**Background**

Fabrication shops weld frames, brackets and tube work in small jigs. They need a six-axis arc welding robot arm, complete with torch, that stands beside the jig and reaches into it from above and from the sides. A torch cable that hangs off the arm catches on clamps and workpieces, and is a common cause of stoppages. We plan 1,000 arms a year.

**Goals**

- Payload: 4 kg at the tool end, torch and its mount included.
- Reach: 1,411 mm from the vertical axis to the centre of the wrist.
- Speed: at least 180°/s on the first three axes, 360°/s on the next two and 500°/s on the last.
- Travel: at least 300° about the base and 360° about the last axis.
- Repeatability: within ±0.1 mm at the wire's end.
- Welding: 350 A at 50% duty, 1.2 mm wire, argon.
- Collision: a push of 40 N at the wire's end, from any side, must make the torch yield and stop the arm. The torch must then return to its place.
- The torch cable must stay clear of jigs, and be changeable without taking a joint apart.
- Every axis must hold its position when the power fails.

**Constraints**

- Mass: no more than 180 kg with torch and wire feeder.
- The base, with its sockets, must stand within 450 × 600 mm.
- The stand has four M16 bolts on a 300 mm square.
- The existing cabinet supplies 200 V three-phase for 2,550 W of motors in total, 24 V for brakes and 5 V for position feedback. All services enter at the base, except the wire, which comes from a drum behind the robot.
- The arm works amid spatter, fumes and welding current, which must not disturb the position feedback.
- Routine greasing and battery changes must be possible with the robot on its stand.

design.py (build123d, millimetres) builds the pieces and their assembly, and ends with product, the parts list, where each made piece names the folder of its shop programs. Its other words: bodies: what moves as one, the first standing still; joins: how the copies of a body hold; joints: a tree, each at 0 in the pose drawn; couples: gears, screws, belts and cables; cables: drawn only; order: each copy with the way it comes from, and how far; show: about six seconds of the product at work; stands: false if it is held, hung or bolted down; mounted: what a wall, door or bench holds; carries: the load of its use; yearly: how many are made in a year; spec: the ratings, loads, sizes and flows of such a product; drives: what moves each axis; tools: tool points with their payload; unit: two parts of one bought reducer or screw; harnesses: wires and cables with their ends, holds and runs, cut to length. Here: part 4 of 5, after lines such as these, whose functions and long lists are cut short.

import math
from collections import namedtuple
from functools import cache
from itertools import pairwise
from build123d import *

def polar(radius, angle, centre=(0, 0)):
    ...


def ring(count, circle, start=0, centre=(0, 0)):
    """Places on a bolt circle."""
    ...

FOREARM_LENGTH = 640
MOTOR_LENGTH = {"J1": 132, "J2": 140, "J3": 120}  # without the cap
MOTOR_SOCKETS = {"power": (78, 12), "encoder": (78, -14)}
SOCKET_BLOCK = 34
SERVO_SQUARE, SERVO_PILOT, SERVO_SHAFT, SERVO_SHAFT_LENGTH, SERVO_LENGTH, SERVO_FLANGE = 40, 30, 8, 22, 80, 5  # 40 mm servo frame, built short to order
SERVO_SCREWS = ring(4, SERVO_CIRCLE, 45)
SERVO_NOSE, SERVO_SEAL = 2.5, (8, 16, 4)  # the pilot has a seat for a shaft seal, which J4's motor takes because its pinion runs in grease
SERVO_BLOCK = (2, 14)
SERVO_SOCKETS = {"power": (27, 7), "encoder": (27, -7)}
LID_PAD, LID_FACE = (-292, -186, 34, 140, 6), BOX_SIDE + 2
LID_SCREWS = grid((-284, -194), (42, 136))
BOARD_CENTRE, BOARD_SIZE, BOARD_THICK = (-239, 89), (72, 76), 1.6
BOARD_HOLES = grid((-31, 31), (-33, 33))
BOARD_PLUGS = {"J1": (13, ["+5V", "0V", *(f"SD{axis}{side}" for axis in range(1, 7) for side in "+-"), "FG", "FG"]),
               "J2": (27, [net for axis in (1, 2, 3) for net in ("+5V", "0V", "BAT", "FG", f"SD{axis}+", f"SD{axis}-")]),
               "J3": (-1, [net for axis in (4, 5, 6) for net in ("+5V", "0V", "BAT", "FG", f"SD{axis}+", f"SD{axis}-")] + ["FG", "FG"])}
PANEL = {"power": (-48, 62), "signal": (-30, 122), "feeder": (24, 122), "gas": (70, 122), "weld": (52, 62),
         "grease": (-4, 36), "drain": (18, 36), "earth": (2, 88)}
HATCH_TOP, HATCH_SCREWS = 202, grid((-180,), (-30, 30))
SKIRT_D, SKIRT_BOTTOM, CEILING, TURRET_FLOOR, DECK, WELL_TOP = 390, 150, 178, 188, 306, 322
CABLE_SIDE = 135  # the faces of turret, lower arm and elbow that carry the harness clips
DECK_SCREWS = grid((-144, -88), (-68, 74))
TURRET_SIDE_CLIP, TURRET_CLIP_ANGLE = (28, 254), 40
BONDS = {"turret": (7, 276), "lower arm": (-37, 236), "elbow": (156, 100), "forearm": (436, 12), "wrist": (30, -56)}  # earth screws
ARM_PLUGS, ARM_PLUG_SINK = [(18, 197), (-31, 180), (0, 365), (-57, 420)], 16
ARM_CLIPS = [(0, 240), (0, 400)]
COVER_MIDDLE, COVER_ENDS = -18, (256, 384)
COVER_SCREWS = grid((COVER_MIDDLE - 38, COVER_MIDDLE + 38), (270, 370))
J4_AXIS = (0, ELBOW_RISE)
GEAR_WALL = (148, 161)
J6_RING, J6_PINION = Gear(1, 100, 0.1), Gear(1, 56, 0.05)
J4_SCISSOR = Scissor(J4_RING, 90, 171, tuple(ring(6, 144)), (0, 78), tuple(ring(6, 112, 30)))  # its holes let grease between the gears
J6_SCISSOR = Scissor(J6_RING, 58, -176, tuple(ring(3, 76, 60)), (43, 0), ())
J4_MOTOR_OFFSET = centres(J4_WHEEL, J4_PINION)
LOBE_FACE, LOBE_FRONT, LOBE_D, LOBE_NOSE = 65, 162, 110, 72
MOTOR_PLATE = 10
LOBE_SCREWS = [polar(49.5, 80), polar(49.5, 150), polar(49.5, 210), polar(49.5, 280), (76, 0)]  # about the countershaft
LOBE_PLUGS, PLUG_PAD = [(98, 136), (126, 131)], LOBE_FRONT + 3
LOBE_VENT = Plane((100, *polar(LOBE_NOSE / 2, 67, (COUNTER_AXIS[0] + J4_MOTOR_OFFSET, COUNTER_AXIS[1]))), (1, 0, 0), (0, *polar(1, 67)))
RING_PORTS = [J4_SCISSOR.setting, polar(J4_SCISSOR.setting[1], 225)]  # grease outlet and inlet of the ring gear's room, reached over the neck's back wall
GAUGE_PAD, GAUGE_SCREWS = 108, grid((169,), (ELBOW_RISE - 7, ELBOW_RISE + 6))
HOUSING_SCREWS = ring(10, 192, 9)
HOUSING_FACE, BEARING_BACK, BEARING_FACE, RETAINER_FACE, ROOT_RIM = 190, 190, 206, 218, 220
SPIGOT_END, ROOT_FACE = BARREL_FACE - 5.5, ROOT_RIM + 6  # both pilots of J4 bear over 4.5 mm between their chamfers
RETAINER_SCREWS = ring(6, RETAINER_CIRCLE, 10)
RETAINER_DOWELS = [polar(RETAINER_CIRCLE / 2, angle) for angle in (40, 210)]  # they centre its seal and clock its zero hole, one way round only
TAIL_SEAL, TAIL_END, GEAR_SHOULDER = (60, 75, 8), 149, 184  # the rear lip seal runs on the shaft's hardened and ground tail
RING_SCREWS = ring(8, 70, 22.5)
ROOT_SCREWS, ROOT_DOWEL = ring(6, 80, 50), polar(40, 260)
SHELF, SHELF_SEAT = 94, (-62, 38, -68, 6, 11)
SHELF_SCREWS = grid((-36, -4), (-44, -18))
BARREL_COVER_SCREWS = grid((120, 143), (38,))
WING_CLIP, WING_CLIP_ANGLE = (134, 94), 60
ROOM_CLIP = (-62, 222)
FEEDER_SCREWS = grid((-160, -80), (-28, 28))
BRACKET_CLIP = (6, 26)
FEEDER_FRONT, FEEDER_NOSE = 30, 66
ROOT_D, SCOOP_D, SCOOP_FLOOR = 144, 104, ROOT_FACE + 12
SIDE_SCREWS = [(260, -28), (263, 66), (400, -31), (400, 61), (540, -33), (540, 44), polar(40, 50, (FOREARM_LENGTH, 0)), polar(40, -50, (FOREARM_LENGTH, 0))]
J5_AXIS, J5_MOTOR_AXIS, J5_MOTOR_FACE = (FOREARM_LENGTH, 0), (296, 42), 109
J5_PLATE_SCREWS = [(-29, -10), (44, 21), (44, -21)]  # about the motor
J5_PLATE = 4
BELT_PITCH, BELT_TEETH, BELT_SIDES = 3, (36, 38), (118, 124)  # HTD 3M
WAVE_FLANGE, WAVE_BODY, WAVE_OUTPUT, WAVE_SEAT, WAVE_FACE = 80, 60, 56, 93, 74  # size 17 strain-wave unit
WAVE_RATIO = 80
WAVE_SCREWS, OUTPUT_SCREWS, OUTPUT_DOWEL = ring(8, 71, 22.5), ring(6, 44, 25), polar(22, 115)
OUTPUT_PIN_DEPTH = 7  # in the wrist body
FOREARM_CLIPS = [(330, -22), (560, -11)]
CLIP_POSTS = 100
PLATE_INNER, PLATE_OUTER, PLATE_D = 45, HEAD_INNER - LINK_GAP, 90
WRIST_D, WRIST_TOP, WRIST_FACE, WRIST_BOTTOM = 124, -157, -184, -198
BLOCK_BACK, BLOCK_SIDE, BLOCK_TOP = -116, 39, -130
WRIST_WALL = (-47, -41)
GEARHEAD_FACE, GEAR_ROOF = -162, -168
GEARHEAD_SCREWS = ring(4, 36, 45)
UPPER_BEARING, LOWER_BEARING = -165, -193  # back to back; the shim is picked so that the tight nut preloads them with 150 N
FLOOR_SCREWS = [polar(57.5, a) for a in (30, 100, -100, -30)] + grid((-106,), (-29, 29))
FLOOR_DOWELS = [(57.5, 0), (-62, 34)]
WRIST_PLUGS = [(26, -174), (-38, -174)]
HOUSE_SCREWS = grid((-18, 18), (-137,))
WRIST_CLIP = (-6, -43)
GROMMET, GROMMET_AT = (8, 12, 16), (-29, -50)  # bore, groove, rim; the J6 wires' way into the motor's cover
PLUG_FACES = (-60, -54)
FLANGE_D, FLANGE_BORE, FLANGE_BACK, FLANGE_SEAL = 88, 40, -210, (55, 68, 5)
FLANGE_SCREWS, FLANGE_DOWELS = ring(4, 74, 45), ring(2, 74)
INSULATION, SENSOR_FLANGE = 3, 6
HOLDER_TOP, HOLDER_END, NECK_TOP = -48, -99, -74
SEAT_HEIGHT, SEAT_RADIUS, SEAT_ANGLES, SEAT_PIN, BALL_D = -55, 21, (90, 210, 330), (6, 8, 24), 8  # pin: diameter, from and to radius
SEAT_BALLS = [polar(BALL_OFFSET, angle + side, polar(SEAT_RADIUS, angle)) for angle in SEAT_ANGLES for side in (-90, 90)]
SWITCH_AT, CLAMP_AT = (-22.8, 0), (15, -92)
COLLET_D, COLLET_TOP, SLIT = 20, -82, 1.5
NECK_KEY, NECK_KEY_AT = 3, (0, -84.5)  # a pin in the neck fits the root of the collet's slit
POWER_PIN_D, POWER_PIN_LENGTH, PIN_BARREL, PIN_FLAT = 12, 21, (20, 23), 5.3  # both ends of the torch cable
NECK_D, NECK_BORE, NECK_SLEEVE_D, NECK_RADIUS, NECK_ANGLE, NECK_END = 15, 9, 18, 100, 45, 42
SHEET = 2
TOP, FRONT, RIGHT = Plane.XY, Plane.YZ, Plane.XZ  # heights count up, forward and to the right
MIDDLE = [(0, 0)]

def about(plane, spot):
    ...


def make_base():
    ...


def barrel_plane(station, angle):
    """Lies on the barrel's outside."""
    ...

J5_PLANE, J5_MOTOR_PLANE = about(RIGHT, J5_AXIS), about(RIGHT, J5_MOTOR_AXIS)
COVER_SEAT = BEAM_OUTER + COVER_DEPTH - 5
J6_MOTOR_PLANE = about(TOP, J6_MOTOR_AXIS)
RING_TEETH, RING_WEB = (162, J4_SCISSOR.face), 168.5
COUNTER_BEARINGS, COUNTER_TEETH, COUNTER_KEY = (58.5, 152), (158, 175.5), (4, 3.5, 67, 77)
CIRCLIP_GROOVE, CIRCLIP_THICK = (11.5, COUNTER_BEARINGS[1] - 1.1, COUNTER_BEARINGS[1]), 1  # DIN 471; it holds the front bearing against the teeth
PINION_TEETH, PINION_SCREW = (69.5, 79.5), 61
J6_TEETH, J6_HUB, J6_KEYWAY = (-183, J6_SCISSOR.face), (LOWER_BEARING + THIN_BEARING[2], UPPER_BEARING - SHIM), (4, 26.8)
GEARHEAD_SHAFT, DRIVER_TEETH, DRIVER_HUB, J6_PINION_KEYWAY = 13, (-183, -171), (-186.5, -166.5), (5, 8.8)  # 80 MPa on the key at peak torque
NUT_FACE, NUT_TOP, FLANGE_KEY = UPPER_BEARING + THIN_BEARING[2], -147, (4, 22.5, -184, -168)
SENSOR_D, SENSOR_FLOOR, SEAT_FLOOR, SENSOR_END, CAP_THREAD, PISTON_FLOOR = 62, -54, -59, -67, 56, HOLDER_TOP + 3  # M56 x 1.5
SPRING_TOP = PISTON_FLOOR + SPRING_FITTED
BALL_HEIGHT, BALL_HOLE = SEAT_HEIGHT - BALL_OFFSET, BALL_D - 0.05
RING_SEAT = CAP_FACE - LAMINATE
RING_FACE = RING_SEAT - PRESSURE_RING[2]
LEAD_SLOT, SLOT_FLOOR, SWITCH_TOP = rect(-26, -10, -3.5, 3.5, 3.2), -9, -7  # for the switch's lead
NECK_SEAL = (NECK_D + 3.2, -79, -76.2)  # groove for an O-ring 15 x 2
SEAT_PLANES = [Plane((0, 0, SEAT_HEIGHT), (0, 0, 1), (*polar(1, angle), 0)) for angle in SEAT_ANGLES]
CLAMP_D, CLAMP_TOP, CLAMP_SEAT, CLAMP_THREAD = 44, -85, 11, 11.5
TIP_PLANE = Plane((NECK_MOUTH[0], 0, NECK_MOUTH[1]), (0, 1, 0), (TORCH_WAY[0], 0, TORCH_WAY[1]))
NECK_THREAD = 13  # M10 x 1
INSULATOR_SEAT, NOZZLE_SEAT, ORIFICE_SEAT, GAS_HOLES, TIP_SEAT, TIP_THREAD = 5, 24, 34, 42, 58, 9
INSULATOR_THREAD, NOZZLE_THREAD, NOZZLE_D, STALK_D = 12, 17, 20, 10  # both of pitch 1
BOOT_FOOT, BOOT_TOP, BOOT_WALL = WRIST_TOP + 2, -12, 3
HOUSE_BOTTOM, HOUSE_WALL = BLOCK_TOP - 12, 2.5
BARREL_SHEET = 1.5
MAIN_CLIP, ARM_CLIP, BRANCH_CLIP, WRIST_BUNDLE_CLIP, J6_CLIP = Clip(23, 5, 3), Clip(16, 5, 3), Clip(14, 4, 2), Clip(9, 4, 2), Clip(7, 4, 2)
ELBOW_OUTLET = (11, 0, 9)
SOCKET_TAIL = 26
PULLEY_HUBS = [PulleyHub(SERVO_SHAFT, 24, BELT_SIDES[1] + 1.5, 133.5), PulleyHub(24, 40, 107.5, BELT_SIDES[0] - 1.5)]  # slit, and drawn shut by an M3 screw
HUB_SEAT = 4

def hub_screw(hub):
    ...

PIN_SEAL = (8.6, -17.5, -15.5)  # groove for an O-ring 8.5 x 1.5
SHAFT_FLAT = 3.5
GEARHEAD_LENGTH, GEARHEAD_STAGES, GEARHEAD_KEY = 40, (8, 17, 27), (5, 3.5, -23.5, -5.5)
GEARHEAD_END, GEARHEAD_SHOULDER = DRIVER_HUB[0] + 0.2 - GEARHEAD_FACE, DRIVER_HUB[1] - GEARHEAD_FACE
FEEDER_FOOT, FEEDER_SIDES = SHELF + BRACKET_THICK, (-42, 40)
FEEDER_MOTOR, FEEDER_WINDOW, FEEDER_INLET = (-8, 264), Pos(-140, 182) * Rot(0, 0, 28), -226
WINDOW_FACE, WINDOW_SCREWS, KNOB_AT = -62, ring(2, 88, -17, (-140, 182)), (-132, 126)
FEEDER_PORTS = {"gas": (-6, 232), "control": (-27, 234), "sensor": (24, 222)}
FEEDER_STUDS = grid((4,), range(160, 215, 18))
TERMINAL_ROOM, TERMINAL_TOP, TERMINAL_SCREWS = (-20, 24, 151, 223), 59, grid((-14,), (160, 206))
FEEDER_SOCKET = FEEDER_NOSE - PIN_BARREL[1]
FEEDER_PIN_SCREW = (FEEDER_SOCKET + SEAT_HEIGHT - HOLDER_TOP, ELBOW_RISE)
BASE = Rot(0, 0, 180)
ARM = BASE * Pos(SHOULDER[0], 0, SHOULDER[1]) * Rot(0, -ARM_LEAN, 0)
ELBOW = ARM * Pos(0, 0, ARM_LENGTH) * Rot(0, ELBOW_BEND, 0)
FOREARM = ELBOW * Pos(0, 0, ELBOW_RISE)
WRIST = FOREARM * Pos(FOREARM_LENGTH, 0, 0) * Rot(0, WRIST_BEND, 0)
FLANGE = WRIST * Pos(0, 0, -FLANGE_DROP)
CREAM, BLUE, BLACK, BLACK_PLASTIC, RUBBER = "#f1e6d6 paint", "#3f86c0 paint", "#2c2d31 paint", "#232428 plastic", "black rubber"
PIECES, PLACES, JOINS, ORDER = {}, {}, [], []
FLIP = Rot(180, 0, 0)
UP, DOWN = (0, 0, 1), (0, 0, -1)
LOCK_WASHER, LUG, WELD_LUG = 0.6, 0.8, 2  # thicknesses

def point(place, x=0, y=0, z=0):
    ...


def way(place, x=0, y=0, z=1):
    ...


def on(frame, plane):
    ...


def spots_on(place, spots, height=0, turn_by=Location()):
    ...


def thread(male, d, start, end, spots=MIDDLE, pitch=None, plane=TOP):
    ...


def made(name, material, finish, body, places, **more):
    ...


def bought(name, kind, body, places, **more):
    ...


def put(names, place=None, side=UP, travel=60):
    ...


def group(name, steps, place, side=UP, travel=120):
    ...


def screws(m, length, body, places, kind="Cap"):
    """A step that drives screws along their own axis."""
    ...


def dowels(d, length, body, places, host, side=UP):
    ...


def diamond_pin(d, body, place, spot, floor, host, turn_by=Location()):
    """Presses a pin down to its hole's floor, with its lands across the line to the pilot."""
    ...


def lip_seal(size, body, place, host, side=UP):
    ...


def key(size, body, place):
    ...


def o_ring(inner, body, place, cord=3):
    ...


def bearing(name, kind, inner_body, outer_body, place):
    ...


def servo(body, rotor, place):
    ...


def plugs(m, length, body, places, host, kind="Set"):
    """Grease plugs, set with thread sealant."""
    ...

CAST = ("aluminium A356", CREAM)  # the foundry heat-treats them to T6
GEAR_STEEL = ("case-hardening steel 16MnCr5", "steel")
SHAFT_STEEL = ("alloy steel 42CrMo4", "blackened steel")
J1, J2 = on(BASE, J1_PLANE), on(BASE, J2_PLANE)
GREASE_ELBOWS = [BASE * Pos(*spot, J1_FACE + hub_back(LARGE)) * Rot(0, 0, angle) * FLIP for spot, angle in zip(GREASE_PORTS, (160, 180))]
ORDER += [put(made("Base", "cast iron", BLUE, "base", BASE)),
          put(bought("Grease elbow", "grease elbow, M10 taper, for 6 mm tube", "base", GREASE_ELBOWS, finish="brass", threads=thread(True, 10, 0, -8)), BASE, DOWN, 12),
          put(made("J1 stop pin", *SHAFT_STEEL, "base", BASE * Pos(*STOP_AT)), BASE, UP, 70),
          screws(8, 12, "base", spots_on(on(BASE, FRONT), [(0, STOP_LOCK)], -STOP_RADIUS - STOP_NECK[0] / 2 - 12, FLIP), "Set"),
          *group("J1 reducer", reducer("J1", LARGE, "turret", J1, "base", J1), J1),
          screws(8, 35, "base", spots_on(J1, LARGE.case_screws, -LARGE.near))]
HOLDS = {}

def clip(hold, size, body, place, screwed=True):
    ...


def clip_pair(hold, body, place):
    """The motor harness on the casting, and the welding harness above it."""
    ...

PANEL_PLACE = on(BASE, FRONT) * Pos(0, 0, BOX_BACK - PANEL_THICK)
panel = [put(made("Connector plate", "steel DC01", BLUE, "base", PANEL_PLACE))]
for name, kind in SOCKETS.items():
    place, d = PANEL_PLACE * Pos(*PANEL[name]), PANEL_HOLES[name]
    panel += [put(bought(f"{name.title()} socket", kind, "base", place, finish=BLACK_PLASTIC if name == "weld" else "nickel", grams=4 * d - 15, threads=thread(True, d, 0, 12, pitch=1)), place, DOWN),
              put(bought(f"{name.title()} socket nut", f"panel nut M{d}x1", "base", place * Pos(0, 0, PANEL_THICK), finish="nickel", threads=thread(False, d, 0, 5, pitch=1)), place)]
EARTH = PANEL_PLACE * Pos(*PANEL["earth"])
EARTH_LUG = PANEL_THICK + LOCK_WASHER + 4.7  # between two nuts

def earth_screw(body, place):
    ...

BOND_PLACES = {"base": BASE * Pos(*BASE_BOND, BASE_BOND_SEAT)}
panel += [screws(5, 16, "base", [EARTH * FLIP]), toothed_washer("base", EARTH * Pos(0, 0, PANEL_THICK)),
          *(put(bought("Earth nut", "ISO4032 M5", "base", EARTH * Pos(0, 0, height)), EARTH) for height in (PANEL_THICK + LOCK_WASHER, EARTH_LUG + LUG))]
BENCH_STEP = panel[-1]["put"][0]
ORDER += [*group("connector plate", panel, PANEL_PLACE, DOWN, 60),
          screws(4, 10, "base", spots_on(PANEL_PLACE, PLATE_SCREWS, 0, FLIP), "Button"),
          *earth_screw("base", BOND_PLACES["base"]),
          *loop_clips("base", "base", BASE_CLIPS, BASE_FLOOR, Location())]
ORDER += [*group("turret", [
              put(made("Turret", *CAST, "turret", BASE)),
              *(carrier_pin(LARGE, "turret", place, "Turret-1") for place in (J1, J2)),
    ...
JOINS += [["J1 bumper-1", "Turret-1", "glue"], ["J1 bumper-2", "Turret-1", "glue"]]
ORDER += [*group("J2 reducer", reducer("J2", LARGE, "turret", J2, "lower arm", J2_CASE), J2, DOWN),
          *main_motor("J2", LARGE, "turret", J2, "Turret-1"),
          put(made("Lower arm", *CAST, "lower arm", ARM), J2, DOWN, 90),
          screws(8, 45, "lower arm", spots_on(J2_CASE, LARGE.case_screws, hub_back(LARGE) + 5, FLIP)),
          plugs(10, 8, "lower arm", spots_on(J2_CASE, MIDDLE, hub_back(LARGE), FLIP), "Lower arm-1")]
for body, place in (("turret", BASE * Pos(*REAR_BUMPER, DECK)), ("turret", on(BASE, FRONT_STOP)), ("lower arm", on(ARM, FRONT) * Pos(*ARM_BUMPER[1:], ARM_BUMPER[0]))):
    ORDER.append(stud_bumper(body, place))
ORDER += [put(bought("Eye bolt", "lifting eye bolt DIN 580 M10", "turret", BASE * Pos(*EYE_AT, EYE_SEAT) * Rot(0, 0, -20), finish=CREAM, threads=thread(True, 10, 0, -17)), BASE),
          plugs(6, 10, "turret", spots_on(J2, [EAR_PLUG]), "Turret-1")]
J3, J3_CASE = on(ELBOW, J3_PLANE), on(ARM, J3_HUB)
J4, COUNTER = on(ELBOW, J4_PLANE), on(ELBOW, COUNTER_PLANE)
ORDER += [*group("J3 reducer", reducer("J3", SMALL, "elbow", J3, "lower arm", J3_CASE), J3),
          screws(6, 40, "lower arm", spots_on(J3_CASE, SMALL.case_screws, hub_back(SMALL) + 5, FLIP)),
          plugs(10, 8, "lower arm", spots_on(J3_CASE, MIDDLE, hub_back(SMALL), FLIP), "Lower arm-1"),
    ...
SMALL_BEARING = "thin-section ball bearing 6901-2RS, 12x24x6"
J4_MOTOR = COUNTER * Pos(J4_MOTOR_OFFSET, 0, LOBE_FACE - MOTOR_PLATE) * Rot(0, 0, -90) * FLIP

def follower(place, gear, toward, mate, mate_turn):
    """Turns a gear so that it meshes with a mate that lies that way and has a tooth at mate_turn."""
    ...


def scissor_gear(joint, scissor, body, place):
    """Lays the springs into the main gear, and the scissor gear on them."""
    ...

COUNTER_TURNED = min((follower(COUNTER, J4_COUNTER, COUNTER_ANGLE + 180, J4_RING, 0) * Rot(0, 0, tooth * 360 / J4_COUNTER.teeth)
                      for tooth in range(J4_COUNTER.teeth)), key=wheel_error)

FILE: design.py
PINION = COUNTER * Pos(J4_MOTOR_OFFSET, 0, 0) * Rot(0, 0, -90)
ORDER += [
    lip_seal(TAIL_SEAL, "elbow", J4 * Pos(0, 0, GEAR_WALL[1] - 9), "Elbow housing-1"),
    *group("J4 output", [
        put(made("Bearing housing", *CAST, "elbow", J4)),
        dowels(4, 12, "elbow", spots_on(J4, RETAINER_DOWELS, BEARING_FACE - 7), "Bearing housing-1"),
        put(bearing("J4 bearing", "crossed roller bearing RB8016, 80x120x16", "forearm", "elbow", J4 * Pos(0, 0, BEARING_BACK)), J4),
        put(made("Seal retainer", "aluminium 6061-T6", CREAM, "elbow", J4), J4),
        screws(4, 20, "elbow", spots_on(J4, RETAINER_SCREWS, RETAINER_FACE - 3)),
        *group("J4 shaft", [put(made("J4 shaft", *SHAFT_STEEL, "forearm", J4)), diamond_pin(6, "forearm", J4, ROOT_DOWEL, ROOT_FACE - 8, "J4 shaft-1")], J4, UP, 60),
        lip_seal((95, 115, 8), "elbow", J4 * Pos(0, 0, 217) * FLIP, "Seal retainer-1", DOWN),
        *group("J4 gears", [put(made("J4 ring gear", *GEAR_STEEL, "forearm", J4)), *scissor_gear("J4", J4_SCISSOR, "forearm", J4)], J4, DOWN, 60),
        screws(4, 25, "forearm", spots_on(J4, RING_SCREWS, RING_WEB, FLIP))], J4),
    screws(5, 20, "elbow", spots_on(J4, HOUSING_SCREWS, HOUSING_FACE)),
    put(made("Guide sleeve", "acetal (POM)", BLACK_PLASTIC, "forearm", J4), J4, UP, 90),
    *group("J4 countershaft", [
        put(made("J4 countershaft", *GEAR_STEEL, "J4 countershaft", COUNTER_TURNED)),
        put(bearing("Countershaft bearing", SMALL_BEARING, "J4 countershaft", "elbow", COUNTER * Pos(0, 0, COUNTER_BEARINGS[1])), COUNTER, DOWN, 110),
        put(bought("Circlip", "circlip DIN 471 12x1", "J4 countershaft", COUNTER * Pos(0, 0, COUNTER_BEARINGS[1] - CIRCLIP_THICK), material="spring steel",
                   finish="blackened steel", flexible=True), COUNTER, DOWN, 110),
        put(made("Spacer tube", "mild steel S235", "steel", "J4 countershaft", COUNTER), COUNTER, DOWN, 110),
        key(COUNTER_KEY, "J4 countershaft", COUNTER_TURNED),
        put(made("J4 wheel", *GEAR_STEEL, "J4 countershaft", COUNTER_TURNED), COUNTER, DOWN),
        put(bearing("Countershaft bearing", SMALL_BEARING, "J4 countershaft", "elbow", COUNTER * Pos(0, 0, COUNTER_BEARINGS[0])), COUNTER, DOWN)], COUNTER, DOWN, 130),
    put(made("J4 motor plate", "aluminium 6061-T6", CREAM, "elbow", COUNTER), COUNTER, DOWN),
    screws(4, 20, "elbow", spots_on(COUNTER, LOBE_SCREWS, LOBE_FACE - MOTOR_PLATE, FLIP)),
    *group("J4 motor", [
        servo("elbow", "J4 rotor", J4_MOTOR),
        lip_seal(SERVO_SEAL, "elbow", J4_MOTOR * Pos(0, 0, SERVO_SEAL[2] - SERVO_NOSE) * FLIP, "Wrist motor stator-1"),
        put(made("J4 pinion", *GEAR_STEEL, "J4 rotor", PINION), COUNTER),
        screws(3, 3, "J4 rotor", spots_on(on(PINION, FRONT), [(0, PINION_SCREW)], SHAFT_FLAT + 3), "Set")], COUNTER, DOWN, 40),
    screws(4, 12, "elbow", spots_on(J4_MOTOR, SERVO_SCREWS, SERVO_FLANGE)),
    plugs(6, 10, "elbow", spots_on(J4, RING_PORTS, GEAR_WALL[0], FLIP), "Elbow housing-1")]
# retaining compound, and flange sealant on the gear rooms' joints
JOINS += [["J4 pinion-1", "Wrist motor rotor-1", "glue"], ["Bearing housing-1", "Elbow housing-1", "glue"], ["J4 motor plate-1", "Elbow housing-1", "glue"],
          ["Seal retainer-1", "Bearing housing-1", "glue"], ["Wrist motor stator-1", "J4 motor plate-1", "glue"], ["J4 wheel-1", "J4 countershaft-1", "glue"]]

# forearm and J5
J5, J5_SEAT, SIDE = on(FOREARM, J5_PLANE), on(FOREARM, J5_MOTOR_PLANE), on(FOREARM, RIGHT)
J5_MOTOR, J5_OUTPUT = J5_SEAT * Pos(0, 0, J5_MOTOR_FACE) * FLIP, on(WRIST, RIGHT)
WAVE = f"hollow strain wave reducer size 17, ratio {WAVE_RATIO}, with crossed roller bearing"


def pulley(name, k, body, place, shaft):
    hub = PULLEY_HUBS[k]
    names = bought(name, f"timing pulley HTD 3M, {BELT_TEETH[k]} teeth, with clamp hub of {hub.hole} mm bore", body, place, finish="aluminium", material="aluminium 6061-T6",
                   threads=thread(False, 3, -0.5, -10, [hub_screw(hub)], plane=RIGHT))
    JOINS.append([names[0], shaft, "clamp"])
    return [put(names, place, UP, 30), screws(3, 12, body, spots_on(on(place, RIGHT), [hub_screw(hub)], HUB_SEAT))]


ORDER += [
    put(made("Forearm", *CAST, "forearm", FOREARM), J4),
    screws(6, 20, "forearm", spots_on(J4, ROOT_SCREWS, SCOOP_FLOOR)),
    *group("J5 reducer", [
        put(bought("J5 circular spline", WAVE, "forearm", J5, finish="steel", grams=290)
            + bought("J5 output bearing", WAVE, "forearm", J5 * Pos(0, 0, 83), finish="steel", grams=40)
            + bought("J5 flexspline", WAVE, "wrist", J5_OUTPUT, finish="steel", grams=250, threads=thread(False, 4, WAVE_FACE, WAVE_FACE + 10, OUTPUT_SCREWS))
            + bought("J5 wave generator", WAVE, "J5 input", J5, finish="steel", grams=150)),
        *pulley("Reducer pulley", 1, "J5 input", J5, "J5 wave generator-1")], J5, DOWN, 70),
    screws(3, 20, "forearm", spots_on(J5, WAVE_SCREWS, 84, FLIP)),
    *group("J5 motor", [
        servo("forearm", "J5 rotor", J5_MOTOR),
        put(made("J5 motor plate", "steel DC01", "zinc steel", "forearm", J5_SEAT * Pos(0, 0, J5_MOTOR_FACE)), J5_SEAT),
        screws(4, 10, "forearm", spots_on(J5_MOTOR, SERVO_SCREWS, SERVO_FLANGE)),
        *pulley("Motor pulley", 0, "J5 rotor", J5_SEAT, "Wrist motor rotor-2")], J5_SEAT),
    put(bought("Belt", "timing belt HTD 804-3M-6", "forearm", FOREARM, finish=RUBBER, material="rubber CR")) | {"in_place": "wound"},
    screws(4, 12, "forearm", spots_on(J5_SEAT, J5_PLATE_SCREWS, J5_MOTOR_FACE + J5_PLATE), "Button")]

# wrist and J6
GEARHEAD, PLANETARY = on(WRIST, J6_MOTOR_PLANE) * Pos(0, 0, GEARHEAD_FACE) * Rot(0, 0, -90), "planetary gearbox 42 x 40 mm, two stages, pinion input, ratio 25, backlash 3 arcmin"
J6_MOTOR, J6_DRIVE = GEARHEAD * Pos(0, 0, GEARHEAD_LENGTH), follower(on(WRIST, J6_MOTOR_PLANE), J6_PINION, 0, J6_RING, 0)
GEARHEAD_OUTPUT, THIN = J6_DRIVE * Pos(0, 0, GEARHEAD_FACE), "sealed angular-contact ball bearing 71810, 25 degrees, 50x65x7"
ORDER += [
    *group("wrist", [
        put(made("Wrist body", *CAST, "wrist", WRIST)),
        diamond_pin(4, "wrist", J5_OUTPUT, OUTPUT_DOWEL, WAVE_FACE - OUTPUT_PIN_DEPTH, "Wrist body-1"),
        dowels(3, 12, "wrist", spots_on(WRIST, FLOOR_DOWELS, WRIST_FACE - 5), "Wrist body-1", DOWN),
        put(bought("Grommet", "rubber push-in grommet 8x12x16 for a 6 mm wall", "wrist", on(WRIST, about(FRONT, GROMMET_AT)), material="rubber CR", finish=RUBBER), WRIST, (1, 0, 0), 15),
        *group("J6 gearbox", [
            put(bought("J6 gearbox case", PLANETARY, "wrist", GEARHEAD, finish="steel", grams=190,
                       threads=thread(False, 3, 0, 8, GEARHEAD_SCREWS) + thread(False, 4, GEARHEAD_LENGTH, GEARHEAD_LENGTH - 9, SERVO_SCREWS))
                + bought("J6 gearbox carrier", PLANETARY, "J6 pinion", GEARHEAD_OUTPUT, finish="steel", grams=85,
                         threads=thread(False, 4, GEARHEAD_END, GEARHEAD_END + 11))
                + bought("J6 gearbox sun", PLANETARY, "J6 rotor", GEARHEAD, finish="steel", grams=20)),
            key(GEARHEAD_KEY, "J6 pinion", GEARHEAD_OUTPUT)], WRIST, UP, 170),
        screws(3, 12, "wrist", spots_on(GEARHEAD, GEARHEAD_SCREWS, GEAR_ROOF - GEARHEAD_FACE, FLIP), "Button"),
        put(made("J6 pinion", *GEAR_STEEL, "J6 pinion", J6_DRIVE), WRIST, DOWN),
        put(bought("Wide washer", "wide washer 4.3x16x1.5", "J6 pinion", J6_DRIVE * Pos(0, 0, DRIVER_HUB[0] - 1.5), finish="zinc steel"), WRIST, DOWN),
        screws(4, 10, "J6 pinion", spots_on(J6_DRIVE, MIDDLE, DRIVER_HUB[0] - 1.5, FLIP)),
        put(made("Cable tube", "acetal (POM)", "white plastic", "wrist", J5_OUTPUT), J5, UP, 20)], J5, DOWN, 60),
    screws(4, 30, "wrist", spots_on(J5_OUTPUT, OUTPUT_SCREWS, PLATE_INNER + 6, FLIP)),
    put(made("Pulley guard", "acetal (POM)", "white plastic", "wrist", J5_OUTPUT), J5, UP, 10),
    *group("J6 output", [
        put(made("Wrist floor", "aluminium 6061-T6", CREAM, "wrist", WRIST)),
        put(bearing("J6 bearing", THIN, "flange", "wrist", WRIST * Pos(0, 0, LOWER_BEARING)), WRIST, DOWN),
        lip_seal(FLANGE_SEAL, "wrist", WRIST * Pos(0, 0, WRIST_BOTTOM), "Wrist floor-1", DOWN),
        put(made("Tool flange", *SHAFT_STEEL, "flange", WRIST, threads=thread(True, 50, NUT_TOP, NUT_FACE + 1, pitch=1)), WRIST, DOWN),
        key(FLANGE_KEY, "flange", WRIST),
        *group("J6 gears", [put(made("J6 gear", *GEAR_STEEL, "flange", WRIST)), *scissor_gear("J6", J6_SCISSOR, "flange", WRIST)], WRIST, UP, 60),
        put(bought("Bearing shim", "bearing shim 50x55x0.5, in steps of 0.01", "flange", WRIST * Pos(0, 0, J6_HUB[1]), finish="steel", material="spring steel"), WRIST)], WRIST, DOWN, 60),
    screws(3, 20, "wrist", spots_on(WRIST, FLOOR_SCREWS, WRIST_BOTTOM + 3, FLIP)) | {"travel": 60},
    plugs(5, 6, "wrist", spots_on(WRIST, [J6_SCISSOR.setting], WRIST_TOP), "Wrist body-1"),
    put(bearing("J6 bearing", THIN, "flange", "wrist", WRIST * Pos(0, 0, UPPER_BEARING)), WRIST),
    put(made("Flange nut", *SHAFT_STEEL, "flange", WRIST, threads=thread(False, 50, NUT_TOP, NUT_FACE, pitch=1)), WRIST),
    servo("wrist", "J6 rotor", J6_MOTOR) | {"from": way(WRIST), "travel": 130},
    screws(4, 12, "wrist", spots_on(J6_MOTOR, SERVO_SCREWS, SERVO_FLANGE))]
JOINS += [["J6 pinion-1", "J6 gearbox carrier-1", "press"], ["Pulley guard-1", "Cable tube-1", "press"], ["Wrist floor-1", "Wrist body-1", "glue"]]
for place in (on(WRIST, RIGHT) * Pos(0, WRIST_TOP + 1, PLATE_INNER) * Rot(0, 180, 0), on(WRIST, FRONT) * Pos(-2, WRIST_TOP + 1, WRIST_WALL[1])):
    ORDER.append(put(made("Spatter sheet", "rubber CR", RUBBER, "wrist", place), place, UP, 5))
    JOINS.append([ORDER[-1]["put"][0], "Wrist body-1", "glue"])

TIP = on(FLANGE, TIP_PLANE)
INSULATOR = "nozzle insulator for 350 A torch, glass-bonded mica in a brass shell, 400 C"
ORDER += [
    put(made("Insulating dowel", "phenolic laminate", "brown plastic", "flange", spots_on(FLANGE, FLANGE_DOWELS)), FLANGE, DOWN),
    put(made("Insulating case", "PBT-GF30 V0", BLACK_PLASTIC, "flange", FLANGE), FLANGE, DOWN),
    *group("shock sensor", [
        put(made("Sensor housing", "aluminium 6061-T6", "aluminium", "flange", FLANGE, threads=thread(False, CAP_THREAD, -INSULATION, SPRING_TOP, pitch=1.5))),
        put(bought("Seat ball", f"BALL {BALL_D}", "flange", spots_on(FLANGE, SEAT_BALLS, BALL_HEIGHT)), FLANGE, UP, 70),
        *group("holder", [
            put(made("Torch holder", "brass C360", "brass", "flange", FLANGE)),
            *(put(bought("Seat pin", "hardened and ground dowel ISO 8734 A 6m6x16, 60 HRC", "flange", place, material="bearing steel 100Cr6", finish="steel"), place, UP, 16)
              for place in (on(FLANGE, plane.offset(SEAT_PIN[1])) for plane in SEAT_PLANES)),
            put(o_ring(NECK_D, "flange", FLANGE * Pos(0, 0, sum(NECK_SEAL[1:]) / 2), 2), FLANGE, DOWN, 30)], FLANGE, UP, 110),
        put(made("Sensor piston", "aluminium 6061-T6", "aluminium", "flange", FLANGE), FLANGE),
        put(made("Sensor spring", "spring steel", "blackened steel", "flange", FLANGE * Pos(0, 0, PISTON_FLOOR)), FLANGE, UP, 90),
        put(made("Sensor cap", "aluminium 7075-T6", "aluminium", "flange", FLANGE, threads=thread(True, CAP_THREAD, -INSULATION, SPRING_TOP, pitch=1.5)), FLANGE),
        put(bought("Sensor switch", "insulated plunger switch M5 with leads, 24 V 0.1 A, normally closed, opens after 0.2 mm, 8 mm stroke", "flange", FLANGE * Pos(*SWITCH_AT),
                   finish="steel", material="stainless steel 303", threads=thread(True, 5, SWITCH_TOP, SPRING_TOP - 2)), FLANGE)], FLANGE, DOWN, 60),
    put(made("Insulating ring", "phenolic laminate", "brown plastic", "flange", FLANGE), FLANGE, DOWN, 100),
    put(bought("Insulating bush", "plain bush 5.2x7x10.5, PA6-GF30", "flange", spots_on(FLANGE, FLANGE_SCREWS, RING_SEAT), finish="white plastic", material="PA6-GF30"), FLANGE, DOWN),
    put(made("Pressure ring", "mild steel S235", "zinc steel", "flange", FLANGE * Pos(0, 0, RING_FACE)), FLANGE, DOWN, 100),
    put(bought("Spring washer", "conical spring washer 5.3x9x0.6", "flange", spots_on(FLANGE, FLANGE_SCREWS, RING_FACE, FLIP), finish="blackened steel", material="spring steel"), FLANGE, DOWN),
    screws(5, 20, "flange", spots_on(FLANGE, FLANGE_SCREWS, RING_FACE - LOCK_WASHER, FLIP)),
    put(made("Neck clamp", "aluminium 7075-T6", "aluminium", "flange", FLANGE), FLANGE, DOWN, 20),
    put(made("Hood", "rubber CR", "#3b3b42 rubber", "flange", FLANGE), FLANGE, DOWN, 110),
    *group("neck", [
        put(made("Torch neck", "copper", "copper", "flange", FLANGE, threads=thread(False, 10, 0, -NECK_THREAD, pitch=1, plane=TIP_PLANE))),
        put(bought("Neck sleeve", "silicone-coated glass sleeve 15x1.5, 260 C, 4 kV", "flange", FLANGE, finish="#c9c7bd plastic", material="silicone")) | {"along": "Torch neck-1"},
        dowels(NECK_KEY, 6, "flange", spots_on(on(FLANGE, FRONT), [NECK_KEY_AT], COLLET_D / 2 - 6.2), "Torch neck-1")], FLANGE, DOWN, 60),
    screws(5, 20, "flange", spots_on(on(FLANGE, RIGHT), [CLAMP_AT], CLAMP_SEAT)) | {"travel": 45},
    put(made("Neck ring", "PTFE", "white plastic", "flange", TIP), TIP),
    put(made("Tip body", "copper", "copper", "flange", TIP,
             threads=thread(True, 10, -10, -2, pitch=1) + thread(True, INSULATOR_THREAD, NOZZLE_SEAT - 2, INSULATOR_SEAT + 2, pitch=1)), TIP),
    put(bought("Nozzle insulator", INSULATOR, "flange", TIP, finish="#8d8478 plastic", grams=5, threads=thread(False, INSULATOR_THREAD, INSULATOR_SEAT, NOZZLE_SEAT, pitch=1))
        + bought("Insulator shell", INSULATOR, "flange", TIP, finish="brass", material="brass C360", threads=thread(True, NOZZLE_THREAD, ORIFICE_SEAT, NOZZLE_SEAT, pitch=1)), TIP),
    put(bought("Gas orifice", "ceramic gas diffuser for 350 A torch", "flange", TIP, finish="white plastic", grams=2), TIP),
    put(bought("Contact tip", "contact tip M6 for 1.2 mm wire, CuCrZr", "flange", TIP, finish="copper", material="copper", threads=thread(True, 6, TIP_SEAT, TIP_SEAT - 7)), TIP),
    put(made("Nozzle", "copper", "copper", "flange", TIP, threads=thread(False, NOZZLE_THREAD, NOZZLE_SEAT, ORIFICE_SEAT + 1.5, pitch=1)), TIP, UP, 80)]
JOINS += [[f"Seat ball-{k + 1}", "Sensor housing-1", "press"] for k in range(len(SEAT_BALLS))]
JOINS += [[f"Seat pin-{k + 1}", "Torch holder-1", "press"] for k in range(len(SEAT_PLANES))]
JOINS += [["Neck clamp-1", "Torch holder-1", "clamp"], ["Torch holder-1", "Torch neck-1", "clamp"],
          ["Guide sleeve-1", "J4 shaft-1", "press"], ["Insulating dowel-1", "Tool flange-1", "press"], ["Insulating dowel-2", "Tool flange-1", "press"],
          ["Hood-1", "Sensor housing-1", "press"], ["Cable boot-1", "Flange nut-1", "press"]]

# wire feeder
FEEDER, ELBOW_SIDE = "four-roll wire feed unit with gear motor 48 V 80 W, encoder and gas valve", on(ELBOW, RIGHT)
ORDER += [
    put(made("Feeder bracket", "mild steel S235", CREAM, "elbow", ELBOW * Pos(0, 0, SHELF)), ELBOW, UP, 10),
    screws(6, 16, "elbow", spots_on(ELBOW, SHELF_SCREWS, FEEDER_FOOT)),
    *clip("bracket", BRANCH_CLIP, "elbow", ELBOW * Pos(*BRACKET_CLIP, FEEDER_FOOT)),
    *clip("barrel", WRIST_BUNDLE_CLIP, "elbow", on(ELBOW, FRONT) * Pos(*ROOM_CLIP, GEAR_WALL[0]) * Rot(0, 0, 105) * FLIP),
    put(bought("Feeder body", FEEDER, "elbow", ELBOW, finish=BLACK_PLASTIC, grams=3700, threads=thread(False, 6, FEEDER_FOOT, FEEDER_FOOT + 15, FEEDER_SCREWS)
               + thread(False, 4, FEEDER_SIDES[0], FEEDER_SIDES[0] + 12, WINDOW_SCREWS + [KNOB_AT], plane=RIGHT)
               + thread(False, 4, FEEDER_SIDES[1], FEEDER_SIDES[1] - 10, TERMINAL_SCREWS, plane=RIGHT) + thread(False, 6, 14, 3, [FEEDER_PIN_SCREW], plane=RIGHT)
               + thread(True, 8, FEEDER_SIDES[1] + 14, FEEDER_SIDES[1], FEEDER_STUDS, plane=RIGHT))
        + bought("Feeder window", FEEDER, "elbow", ELBOW, finish="#b4c0bf plastic", grams=50)
        + bought("Feed rolls", FEEDER, "elbow", ELBOW_SIDE, finish="steel", grams=150)
        + bought("Pressure knob", FEEDER, "elbow", ELBOW_SIDE * Pos(*KNOB_AT, FEEDER_SIDES[0]) * FLIP, finish="#8c2a20 plastic", grams=5,
                 threads=thread(True, 4, 0, -8)), ELBOW, UP, 40),
    screws(4, 30, "elbow", spots_on(ELBOW_SIDE, WINDOW_SCREWS, WINDOW_FACE, FLIP), "Button"),
    screws(6, 16, "elbow", spots_on(ELBOW, FEEDER_SCREWS, SHELF, FLIP))]

# the other clips, the earth screws and the battery board
LID = on(BASE, RIGHT) * Pos(0, 0, LID_FACE)
BOARD = LID * Pos(*BOARD_CENTRE, SHEET - 10) * Rot(0, 180, 0)
BOND_PLACES |= {body: on(frame, RIGHT) * Pos(*BONDS[body], CABLE_SIDE) for body, frame in zip(BONDS, (BASE, ARM, ELBOW))}
BOND_PLACES |= {"forearm": SIDE * Pos(*BONDS["forearm"], CLIP_POSTS), "wrist": J5_OUTPUT * Pos(*BONDS["wrist"], PLATE_INNER) * FLIP}
for body in BONDS:
    ORDER += earth_screw(body, BOND_PLACES[body])
ORDER += [
    *clip_pair("turret", "turret", on(BASE, RIGHT) * Pos(*TURRET_SIDE_CLIP, CABLE_SIDE) * Rot(0, 0, TURRET_CLIP_ANGLE + 90)),
    *clip_pair("arm foot", "lower arm", on(ARM, RIGHT) * Pos(*ARM_CLIPS[0], CABLE_SIDE) * Rot(0, 0, 180)),
    *clip_pair("arm head", "lower arm", on(ARM, RIGHT) * Pos(*ARM_CLIPS[1], CABLE_SIDE) * Rot(0, 0, 180)),
    *clip_pair("wing", "elbow", ELBOW_SIDE * Pos(*WING_CLIP, CABLE_SIDE) * Rot(0, 0, WING_CLIP_ANGLE + 90)),
    *clip("root", WRIST_BUNDLE_CLIP, "forearm", SIDE * Pos(*FOREARM_CLIPS[0], CLIP_POSTS) * Rot(0, 0, 90)),
    *clip("beam", J6_CLIP, "forearm", SIDE * Pos(*FOREARM_CLIPS[1], CLIP_POSTS) * Rot(0, 0, 90)),
    *clip("wrist", J6_CLIP, "wrist", J5_OUTPUT * Pos(*WRIST_CLIP, PLATE_INNER) * Rot(0, 0, 135) * FLIP)]
PLUG_STEP = ORDER[-1]["put"][0]
STANDOFFS = bought("Standoff", "STANDOFF M3x10", "base", spots_on(LID * Pos(*BOARD_CENTRE), BOARD_HOLES, SHEET, FLIP))
JOINS += [[name, "Battery lid-1", "press"] for name in STANDOFFS]

# The torch cable, with the boot slid back on it, is plugged into feeder and holder; each power pin is locked by a screw on its flat.
POWER_PINS = {"elbow": ELBOW * Pos(FEEDER_SOCKET, *J4_AXIS) * Rot(0, 90, 0), "flange": FLANGE * Pos(0, 0, HOLDER_TOP)}
for body, place in POWER_PINS.items():
    ORDER += [*group(f"{body} power pin", [
                  put(bought("Power pin", "torch cable power pin 12 mm, 400 A, with crimp barrel and swivelling gas nipple", body, place, finish="brass", material="brass C360")),
                  put(o_ring(8.5, body, place * Pos(0, 0, sum(PIN_SEAL[1:]) / 2), 1.5), place, DOWN, 10)], place, UP, 60),
              screws(6, 8, body, spots_on(on(place, RIGHT), [(0, SEAT_HEIGHT - HOLDER_TOP)], PIN_FLAT + 8), "Set") | {"travel": 35}]
TORCH_STEP = ORDER[-1]["put"][0]
ORDER.append(put(made("Cable boot", "rubber CR", RUBBER, "flange", WRIST), WRIST))
for name, finish, height in (("Lower cable tie", BLACK_PLASTIC, BOOT_FOOT + 4), ("Upper cable tie", "white plastic", BOOT_TOP - 6)):
    ORDER.append(put(bought(name, "cable tie 4.8 mm, heat-stabilised", "flange", WRIST * Pos(0, 0, height), finish=finish, material="PA6")) | {"in_place": "tied"})
    JOINS.append([f"{name}-1", "Cable boot-1", "tie"])

# covers, after the harnesses
ORDER += [
    put(bought("Stud nut", "ISO4032 M8", "elbow", spots_on(ELBOW_SIDE, FEEDER_STUDS, FEEDER_SIDES[1] + WELD_LUG), finish="brass"), ELBOW_SIDE, UP, 15),
    put(bought("Terminal cover", "terminal cover of the wire feed unit", "elbow", ELBOW, finish=BLACK_PLASTIC, material="PA6-GF30"), ELBOW_SIDE, UP, 25),
    screws(4, 25, "elbow", spots_on(ELBOW_SIDE, TERMINAL_SCREWS, TERMINAL_TOP)),
    *group("battery lid", [
        put(made("Battery lid", "steel DC01", BLUE, "base", LID)),
        put(STANDOFFS, LID, UP, 15),
        put(made("Battery board", "FR4", "green plastic", "base", BOARD), BOARD),
        screws(3, 8, "base", spots_on(BOARD, BOARD_HOLES, BOARD_THICK), "Button")], LID, UP, 60),
    screws(4, 10, "base", spots_on(LID, LID_SCREWS, SHEET), "Button"),
    put(made("Deck cover", "steel DC01", CREAM, "turret", BASE * Pos(0, 0, DECK)), BASE),
    screws(4, 10, "turret", spots_on(BASE, DECK_SCREWS, DECK + SHEET), "Button"),
    put(made("Stop hatch", "steel DC01", CREAM, "turret", BASE * Pos(0, 0, HATCH_TOP)), BASE, UP, 30),
    screws(4, 10, "turret", spots_on(BASE, HATCH_SCREWS, HATCH_TOP + SHEET), "Button"),
    put(made("Harness cover", "steel DC01", CREAM, "lower arm", on(ARM, RIGHT) * Pos(COVER_MIDDLE, 0, CABLE_SIDE)), SIDE),
    screws(4, 10, "lower arm", spots_on(on(ARM, RIGHT), COVER_SCREWS, CABLE_SIDE + SHEET), "Button"),
    put(made("Barrel cover", "steel DC01", "#dcdde2 paint", "elbow", ELBOW), on(ELBOW, barrel_plane(*BARREL_COVER_SCREWS[0]))),
    screws(4, 10, "elbow", [on(ELBOW, barrel_plane(*spot)) * Pos(0, 0, BARREL_SHEET) for spot in BARREL_COVER_SCREWS], "Button"),
    put(made("Forearm cover", *CAST, "forearm", FOREARM), SIDE),
    screws(4, 30, "forearm", spots_on(SIDE, SIDE_SCREWS, COVER_SEAT)),
    put(made("J6 motor cover", "PC-ABS V0", "#f1e6d6 plastic", "wrist", WRIST), WRIST, (-1, 0, 0), 80),
    screws(3, 8, "wrist", spots_on(on(WRIST, FRONT), HOUSE_SCREWS, BLOCK_BACK + 1 - HOUSE_WALL, FLIP), "Button"),
    # grease plugs
    plugs(6, 10, "elbow", spots_on(on(ELBOW, FRONT), LOBE_PLUGS, PLUG_PAD), "Elbow housing-1", "Button"),
    plugs(6, 10, "elbow", [on(ELBOW, LOBE_VENT)], "Elbow housing-1", "Button"),
    plugs(5, 6, "wrist", [J5_OUTPUT * Pos(*spot, height) * FLIP for spot, height in zip(WRIST_PLUGS, PLUG_FACES)], "Wrist body-1"),
    # screws that close the accessory holes
    screws(4, 8, "elbow", spots_on(ELBOW_SIDE, GAUGE_SCREWS, -GAUGE_PAD, FLIP)),
    screws(6, 10, "lower arm", spots_on(on(ARM, RIGHT), ARM_PLUGS, 73, FLIP), "Button")]



def wire_end(copy, by, place, spot, out, **more):
    return {"on": copy, "by": by, "at": point(place, *spot), "out": way(place, *out), **more}


def panel_end(name, by, **more):
    copy = f"{name.title()} socket-1"
    return wire_end(copy, by, PANEL_PLACE, (*PANEL[name], SOCKET_TAIL), UP, row=way(PANEL_PLACE, 1, 0, 0), **more)


def breakout(place, spot, along):
    return {"at": point(place, *spot), "along": way(place, *along)}


def via(place, *spots):
    return [point(place, *spot) for spot in spots]


def held(*names):
    return {name.replace(" ", "_"): HOLDS[name] for name in names}


def rolling_loop(side):
    """Lies on the base's floor, turns up and comes back under the turret; it rolls along the ring as J1 turns."""
    return via(BASE, *((*polar(143, 180 + side * angle), z) for angle, z in ((62, 26), (92, 26), (122, 27), (141, 47), (149, 95), (141, 143), (122, 163), (92, 164), (62, 164))))


def arm_loops(name, y, *between_clips):
    """From the turret over J2, up the lower arm and over J3 to the elbow's wing. Both loops get a set away from the arm, so that they swing over and don't buckle."""
    return [f"{name}_turret", 480, *via(ARM, (-80, y - 20, -60), (-30, y - 80, 10), (-10, y - 70, 80), (-15, y - 15, 170)), f"{name}_arm_foot", *between_clips,
            f"{name}_arm_head", 380, *via(ARM, (-15, y - 15, 480), (10, y - 65, 560), (75, y - 35, 605)), f"{name}_wing"]


motor_ends, motor_cables = {}, []
for axis, place in enumerate((J1, J2, J3), 1):
    for (name, spot), plug in zip(MOTOR_SOCKETS.items(), ("M17 6", "M12 8")):
        motor_ends[f"{name}{axis}"] = wire_end(f"J{axis} motor frame-1", plug, place, (*spot, MOTOR_LENGTH[f"J{axis}"] - SOCKET_BLOCK), DOWN, after=PLUG_STEP)
for axis, place in enumerate((J4_MOTOR, J5_MOTOR, J6_MOTOR), 4):
    for (name, spot), plug in zip(SERVO_SOCKETS.items(), ("push-pull 6", "M8 6")):  # both IP67; J6's go on once its wires are through J5
        motor_ends[f"{name}{axis}"] = wire_end(f"Wrist motor stator-{axis - 3}", plug, place, (*spot, SERVO_BLOCK[1]), UP, after=PLUG_STEP, fitted_in_place=axis == 6)
        if axis == 5:
            motor_ends[f"{name}{axis}"] |= {"exit": way(place, 1, 0, 0), "after": "Wrist motor stator-2"}  # plugged before the motor goes into the beam
# axis: motor amps, brake amps, power cable, encoder cable
THICK, THIN_POWER = {"kind": "6x0.75 robot cable"}, {"kind": "6x0.14 PTFE robot cable", "d": 3.8}
SCREENED, THIN_SCREENED = {"kind": "6x0.14 screened robot cable"}, {"kind": "6x0.08 screened PTFE robot cable", "d": 3.2}
FEEDS = {1: (5.6, 0.7, THICK, SCREENED), 2: (7.5, 0.7, {"kind": "6x1.25 robot cable"}, SCREENED), 3: (3.8, 0.7, THICK, SCREENED),
         4: (0.9, 0.3, THIN_POWER, THIN_SCREENED), 5: (0.9, 0.3, THIN_POWER, THIN_SCREENED), 6: (0.9, 0.3, THIN_POWER, THIN_SCREENED)}
for axis, (amps, brake, power, signal) in FEEDS.items():
    cores = [(f"U{axis}", "red", amps), (f"V{axis}", "white", amps), (f"W{axis}", "black", amps), ("PE", "green-yellow", 0),
             (f"BK{axis}+", "brown", brake), (f"BK{axis}-", "blue", brake)]
    motor_cables.append(power | {"from": "supply", "to": f"power{axis}",
                                 "cores": [[net, str(6 * axis - 6 + pin), str(pin), *rest] for pin, (net, *rest) in enumerate(cores, 1)]})
    plug, first = "J2" if axis < 4 else "J3", 6 * ((axis - 1) % 3)
    cores = zip(BOARD_PLUGS[plug][1][first:], ("red", "black", "orange", "grey", "blue", "white"), (0.1, 0.1, 0.001, 0, 0.02, 0.02))
    motor_cables.append(signal | {"from": f"board_{plug}", "to": f"encoder{axis}",
                                  "cores": [[net, str(first + pin), str(pin), *rest] for pin, (net, *rest) in enumerate(cores, 1)]})
# J5 twists J6's wires 135 degrees each way, more than a six-core cable bears. The encoder so has three thin twisted pairs, each in its own screen and jacket
# from the board to the plug, and the motor cable goes on from the forearm as loose 600 V cores. A silicone-glass sleeve keeps spatter and fingers off them
# all, from the forearm through J5 and the grommet into the motor's cover.
j6_encoder, j6_power = motor_cables.pop(), motor_cables[-1]
motor_cables += [j6_encoder | {"kind": "2x0.08 screened twisted pair, PTFE torsion cable", "d": 2, "cores": j6_encoder["cores"][k:k + 2]} for k in (0, 2, 4)]
j6_power["to"] = "strip"
loose_cores = [[net, f"strip.{pin}", f"power6.{pin}", f"0.14 mm2 {colour} PTFE flex 600 V", amps] for net, _, pin, colour, amps in j6_power["cores"]]

MOTOR_HARNESS = {
    "name": "Motor harness", "after": BENCH_STEP,
    "ends": {"supply": panel_end("power", "heavy-duty 40", drawn="Power socket-1", amps=13),
             "earth": wire_end("Earth nut-1", "ring M5", EARTH, (0, 0, EARTH_LUG), (0, -1, 0), row=way(EARTH)),
             **{f"bond{k}": wire_end(f"Cap screw M5x10-{k}", "ring M5", place, (0, 0, LOCK_WASHER), out, row=way(place), after=f"Cap screw M5x10-{k}")
                for k, (place, out) in enumerate(zip(BOND_PLACES.values(), ((-1, 0, 0), (-1, 0, 0), (0, 1, 0), (0, 1, 0), (-1, 0, 0), (-0.3, -1, 0))), 1)},
             "strip": {"by": "strip", "body": "forearm", **breakout(FOREARM, (520, -104, -4), (1, 0, 0))},
             **{f"board_{plug}": {"board": "Battery board-1", "ref": plug} for plug in ("J2", "J3")}, **motor_ends},
    "holds": {**held("motor base", "motor ceiling", "motor turret", "motor arm foot", "motor arm head", "motor wing", "bracket", "barrel", "root", "beam", "wrist"),
              "box": breakout(BASE, (-185, -22, 36), (1, 0, -0.2)), "board": breakout(BASE, (-232, -52, 102), (0.3, 1, -0.2)),
              "deck": breakout(BASE, (-128, -10, 236), (0, -0.5, 1)), "well": breakout(BASE, (66, 56, 304), (1, -1, 0.9)),
              "elbow": breakout(ELBOW, (116, -88, 192), (-0.2, 1, 0)), "shelf": breakout(ELBOW, (10, 64, 108), (-0.4, 1, 0)),
              "arm": breakout(ARM, (-15, -146, 350), (0, 0, 1)), "fork": breakout(FOREARM, (366, -100, -10), (1, 0, 0)),
              "house": breakout(WRIST, (WRIST_WALL[0] - 7, *GROMMET_AT), (-1, 0, 0))},
    "runs": [["supply", 104, "box"], ["box", 140, *via(BASE, (-230, -8, 52), (-280, 2, 58)), "earth"], ["box", 62, "bond1"],
             ["board_J2", 52, "board"], ["board_J3", 56, "board"], ["board", 100, "box"],
             {"via": ["box", 92, "motor_base", 720, *rolling_loop(1), "motor_ceiling", 150, *via(BASE, (-128, -20, 168), (-128, 18, 196)), "deck", 240,
                      *via(BASE, (-112, -80, 256), (-60, -122, 244)), *arm_loops("motor", -146, 111, "arm", 51), 150, *via(ELBOW, (132, -140, 170)), "elbow"], "cover": "braid"},
             ["deck", 215, *via(BASE, (-112, -84, 278), (-60, -130, 278)), "bond2"], ["arm", 110, "bond3"], ["elbow", 135, *via(ELBOW, (146, -144, 168)), "bond4"],
             ["deck", 140, *via(BASE, (-120, -30, 190), (-92, -16, 168)), "power1"], ["deck", 150, *via(BASE, (-120, 30, 190), (-92, 18, 176)), "encoder1"],
             {"via": ["deck", 262, *via(BASE, (-90, 44, 268), (-45, 76, 272), (30, 80, 284)), "well"], "cover": "braid"},
             ["well", 128, *via(BASE, (92, 30, 332), (122, 22, 350)), "power2"], ["well", 160, *via(BASE, (92, 32, 330), (146, 22, 350)), "encoder2"],
             {"via": ["elbow", 190, *via(ELBOW, (60, -44, 150), (22, -15, 112)), "bracket", 40, "shelf"], "cover": "braid"},
             ["shelf", 275, *via(ELBOW, (-60, 100, 84), (-110, 50, 40), (-100, 2, 16)), "power3"],
             ["shelf", 295, *via(ELBOW, (-60, 108, 84), (-118, 60, 30), (-104, 14, -6)), "encoder3"],
             ["shelf", 72, "power4"], ["shelf", 82, "encoder4"],
             {"via": ["elbow", 63, "barrel", 330, *via(FOREARM, (150, -16, -9), (230, -14, -12), (274, -52, -12)), "root", 37, "fork"], "cover": "braid"},
             ["fork", 72, "power5"], ["fork", 88, "encoder5"], ["fork", 70, "bond5"], ["fork", 156, "strip"],
             {"via": ["strip", 42, "beam", 240, *via(FOREARM, (606, -132, 0), (634, -133, 0), (FOREARM_LENGTH, -110, 0), (FOREARM_LENGTH, -60, 0)), "wrist"], "cover": "sleeve"},
             {"via": ["wrist", 50, *via(WRIST, (WRIST_WALL[1], *GROMMET_AT)), "house"], "cover": "sleeve"}, ["house", 34, "power6"], ["house", 48, "encoder6"],
             {"via": ["wrist", 60, "bond6"], "cover": "sleeve"}],
    # Every casting is on the earth wire: 0.07 ohm from the wrist to the socket.
    "wires": [["PE", *pair, f"1.5 mm2 green-yellow {'PTFE ' * (k > 3)}flex"]
              for k, pair in enumerate(pairwise(["supply.40", "earth.1", *(f"bond{n + 1}.1" for n in range(len(BOND_PLACES)))]))] + loose_cores,
    "cables": motor_cables}

SIGNAL_LEAD = {
    "name": "Signal lead", "after": BENCH_STEP,
    "ends": {"socket": panel_end("signal", "M23 19", drawn="Signal socket-1"), "board": {"board": "Battery board-1", "ref": "J1"}},
    "runs": [{"via": ["socket", 135, *via(BASE, (-236, -34, 124)), "board"], "cover": "twisted"}],
    "wires": [[net, f"socket.{pin}", f"board.{pin}", *{"+5V": ("AWG24 red", 0.6), "0V": ("AWG24 black", 0.6), "FG": ("AWG26 grey", 0)}.get(
        net, ("AWG26 blue" if "+" in net else "AWG26 white", 0.02))] for pin, net in enumerate(BOARD_PLUGS["J1"][1], 1)]}

WELD_AMPS = 247  # 350 A at 50% duty
FEEDER_PLUG = "M17 10"  # power insert, 160 V and 8 A a contact, at both ends of the feeder's cable
FEEDER_CORES = [("M+", "red", 2.2), ("M-", "black", 2.2), ("F24V", "orange", 0.4), ("F0V", "blue", 0.4), ("ENC_A", "white", 0.02), ("ENC_B", "yellow", 0.02),
                ("GAS", "green", 0.2), ("SHOCK", "brown", 0.02)]
WELDING_HARNESS = {
    "name": "Welding harness", "after": BENCH_STEP,
    "ends": {"weld": panel_end("weld", "screw", pitch=5), "gas": panel_end("gas", "fitting"), "feeder": panel_end("feeder", FEEDER_PLUG, drawn="Feeder socket-1"),
             "valve": wire_end("Feeder body-1", "fitting", on(ELBOW, FRONT), (*FEEDER_PORTS["gas"], FEEDER_FRONT), UP, after=PLUG_STEP),
             "control": wire_end("Feeder body-1", FEEDER_PLUG, on(ELBOW, FRONT), (*FEEDER_PORTS["control"], FEEDER_FRONT), UP, after=PLUG_STEP),
             **{f"stud{k}": wire_end("Feeder body-1", "ring M8", ELBOW_SIDE, (*spot, FEEDER_SIDES[1]), (1, 0, 0), row=way(ELBOW_SIDE), after=PLUG_STEP)
                for k, spot in enumerate(FEEDER_STUDS, 1)}},
    "holds": {**held("weld base", "weld ceiling", "weld turret", "weld arm foot", "weld arm head", "weld wing"),
              "box": breakout(BASE, (-182, 30, 40), (1, 0, -0.3)), "elbow": breakout(ELBOW, (114, -44, 236), (-0.7, 0.7, -0.1))},
    "runs": [["weld", 103, "box"], ["gas", 145, "box"], ["feeder", 135, "box"],
             {"via": ["box", 83, "weld_base", 690, *rolling_loop(-1), "weld_ceiling", 375, *via(BASE, (-132, 10, 172), (-122, -60, 206), (-76, -120, 228), (-30, -172, 236)),
                      *arm_loops("weld", -188, 162), 238, *via(ELBOW, (140, -176, 190), (124, -110, 240)), "elbow"], "cover": "braid"},
             ["elbow", 96, "valve"], ["elbow", 38, "control"], ["elbow", 135, "stud1"], ["elbow", 122, "stud2"], ["elbow", 112, "stud3"], ["elbow", 104, "stud4"]],
    "wires": [["WELD", f"weld.{k}", f"stud{k}.1", "16 mm2 black silicone flex", WELD_AMPS / 4] for k in (1, 2, 3, 4)],
    "cables": [{"kind": "soft PA hose 6x4", "d": 6, "from": "gas", "to": "valve"},  # nylon 12, which bears the welding leads' heat
               {"kind": "8x0.34 screened robot cable", "from": "feeder", "to": "control",
                "cores": [[net, str(pin), str(pin), *rest] for pin, (net, *rest) in enumerate(FEEDER_CORES, 1)]}]}

# The torch cable is coaxial: ten fine-stranded ropes lie in one long-lay ring round the hose that carries wire liner and gas, 15.6 across, with the sensor's
# leads in its outer valleys, loose in a jacket of 19 bore. J4 and J6 ask 500 degrees a metre of ropes that bear 930. The ropes are crimped into the power pins'
# barrels; the hose sits on their swivelling nipples and takes no twist. The sensor's leads have plugs; one lies in the boot.
TORCH_ROPES = 10
SENSOR_PLUG = (-16.7, 0, 72)
TORCH_CABLE = {
    "name": "Torch cable", "after": TORCH_STEP,
    "ends": {**{name: wire_end(f"Power pin-{k}", "lead", place, (0, 0, PIN_BARREL[1]), UP,
                               pins={str(n): point(place, *spot, PIN_BARREL[1]) for n, spot in enumerate(ring(TORCH_ROPES, 12), 1)})
                for k, name, place in zip((1, 2), ("feeder", "torch"), POWER_PINS.values())},
             "stop": wire_end("Feeder body-1", "M8 3", on(ELBOW, FRONT), (*FEEDER_PORTS["sensor"], FEEDER_FRONT), UP),
             "switch": wire_end("Tool flange-1", "JST SM 2", FLANGE, SENSOR_PLUG, UP, row=way(FLANGE, 0, 1, 0), mates="Sensor lead.plug")},
    "holds": {"nose": breakout(J4, (0, 0, FEEDER_NOSE + 14), UP), "boot": breakout(FLANGE, (0, 0, 106), DOWN)},
    "runs": [{"via": ["nose", 726, *via(FOREARM, (230, 4, 4), (368, 0, 51), (438, 0, 76), (503, 0, 92), (552, 0, 90), (586, 0, 72), (621, 0, 38)),
                      *via(WRIST, (0, 0, -40)), "boot"], "cover": "conduit 19"}, {"via": ["boot", 131, "torch"], "cover": "braid"},
             {"via": ["feeder", 14, "nose"], "cover": "braid"}, ["nose", 52, "stop"], ["boot", 36, "switch"]],
    "wires": [*(["WELD", f"feeder.{k}", f"torch.{k}", "6 mm2 black PTFE flex", WELD_AMPS / TORCH_ROPES] for k in range(1, TORCH_ROPES + 1)),
              ["F24V", "stop.1", "switch.1", "AWG24 orange PTFE flex", 0.02], ["SHOCK", "stop.3", "switch.2", "AWG24 brown PTFE flex", 0.02]],
    "cables": [{"kind": "black PTFE hose 8x6", "d": 8, "from": "feeder", "to": "torch"}]}

SENSOR_LEAD = {
    "name": "Sensor lead", "after": "Sensor switch-1",
    "ends": {"switch": wire_end("Sensor switch-1", "lead", FLANGE, (*SWITCH_AT, SWITCH_TOP), (1, 0, 0.6), row=way(FLANGE, 0, 1, 0), pitch=1),
             "plug": wire_end("Tool flange-1", "JST SM 2", FLANGE, SENSOR_PLUG, DOWN, row=way(FLANGE, 0, 1, 0), mates="Torch cable.switch", fitted_in_place=True)},
    "runs": [["switch", 80, *via(FLANGE, (-13, 0, 2), (-15, 0, 36)), "plug"]],
    "wires": [["F24V", "switch.1", "plug.1", "AWG26 orange PTFE flex", 0.02], ["SHOCK", "switch.2", "plug.2", "AWG26 brown PTFE flex", 0.02]]}

FEEDER_LEAD = {
    "name": "Feeder motor lead", "after": PLUG_STEP,
    "ends": {"motor": wire_end("Feeder body-1", "lead", ELBOW, (FEEDER_MOTOR[0] - 28, 61, FEEDER_MOTOR[1]), (-1, 0, 0)),
             "body": wire_end("Feeder body-1", "lead", ELBOW, (-160, -FEEDER_SIDES[0], 112), (-1, 0.6, 0))},
    "runs": [["motor", 345, *via(ELBOW, (-160, 60, 245), (-210, 60, 211), (-208, 60, 140)), "body"]],
    "cables": [{"kind": "6x0.25 cable", "from": "motor", "to": "body",
                "cores": [[net, str(pin), str(pin), *rest] for pin, (net, *rest) in enumerate(FEEDER_CORES[:6], 1)]}]}

# J1 is greased and drained from the connector plate.
GREASE_LINES = [{
    "name": f"{name.title()} line", "after": BENCH_STEP,
    "ends": {"panel": panel_end(name, "fitting"), "reducer": wire_end(f"Grease elbow-{k}", "fitting", GREASE_ELBOWS[k - 1], ELBOW_OUTLET, (1, 0, 0))},
    "runs": [["panel", length, *via(BASE, (-180, y, 18), (-105, y, 22)), "reducer"]],
    "cables": [{"kind": "white PA hose 6x4", "d": 6, "from": "panel", "to": "reducer"}]} for k, name, length, y in ((1, "drain", 322, 13), (2, "grease", 226, -2))]

HARNESSES = [MOTOR_HARNESS, SIGNAL_LEAD, WELDING_HARNESS, TORCH_CABLE, SENSOR_LEAD, FEEDER_LEAD, *GREASE_LINES]


def copies(name, piece):
    return [place * piece for place in PLACES[name]]


if __name__ == "__main__":
    assembly = Compound(children=[
        *copies("Base", make_base()),  # Base
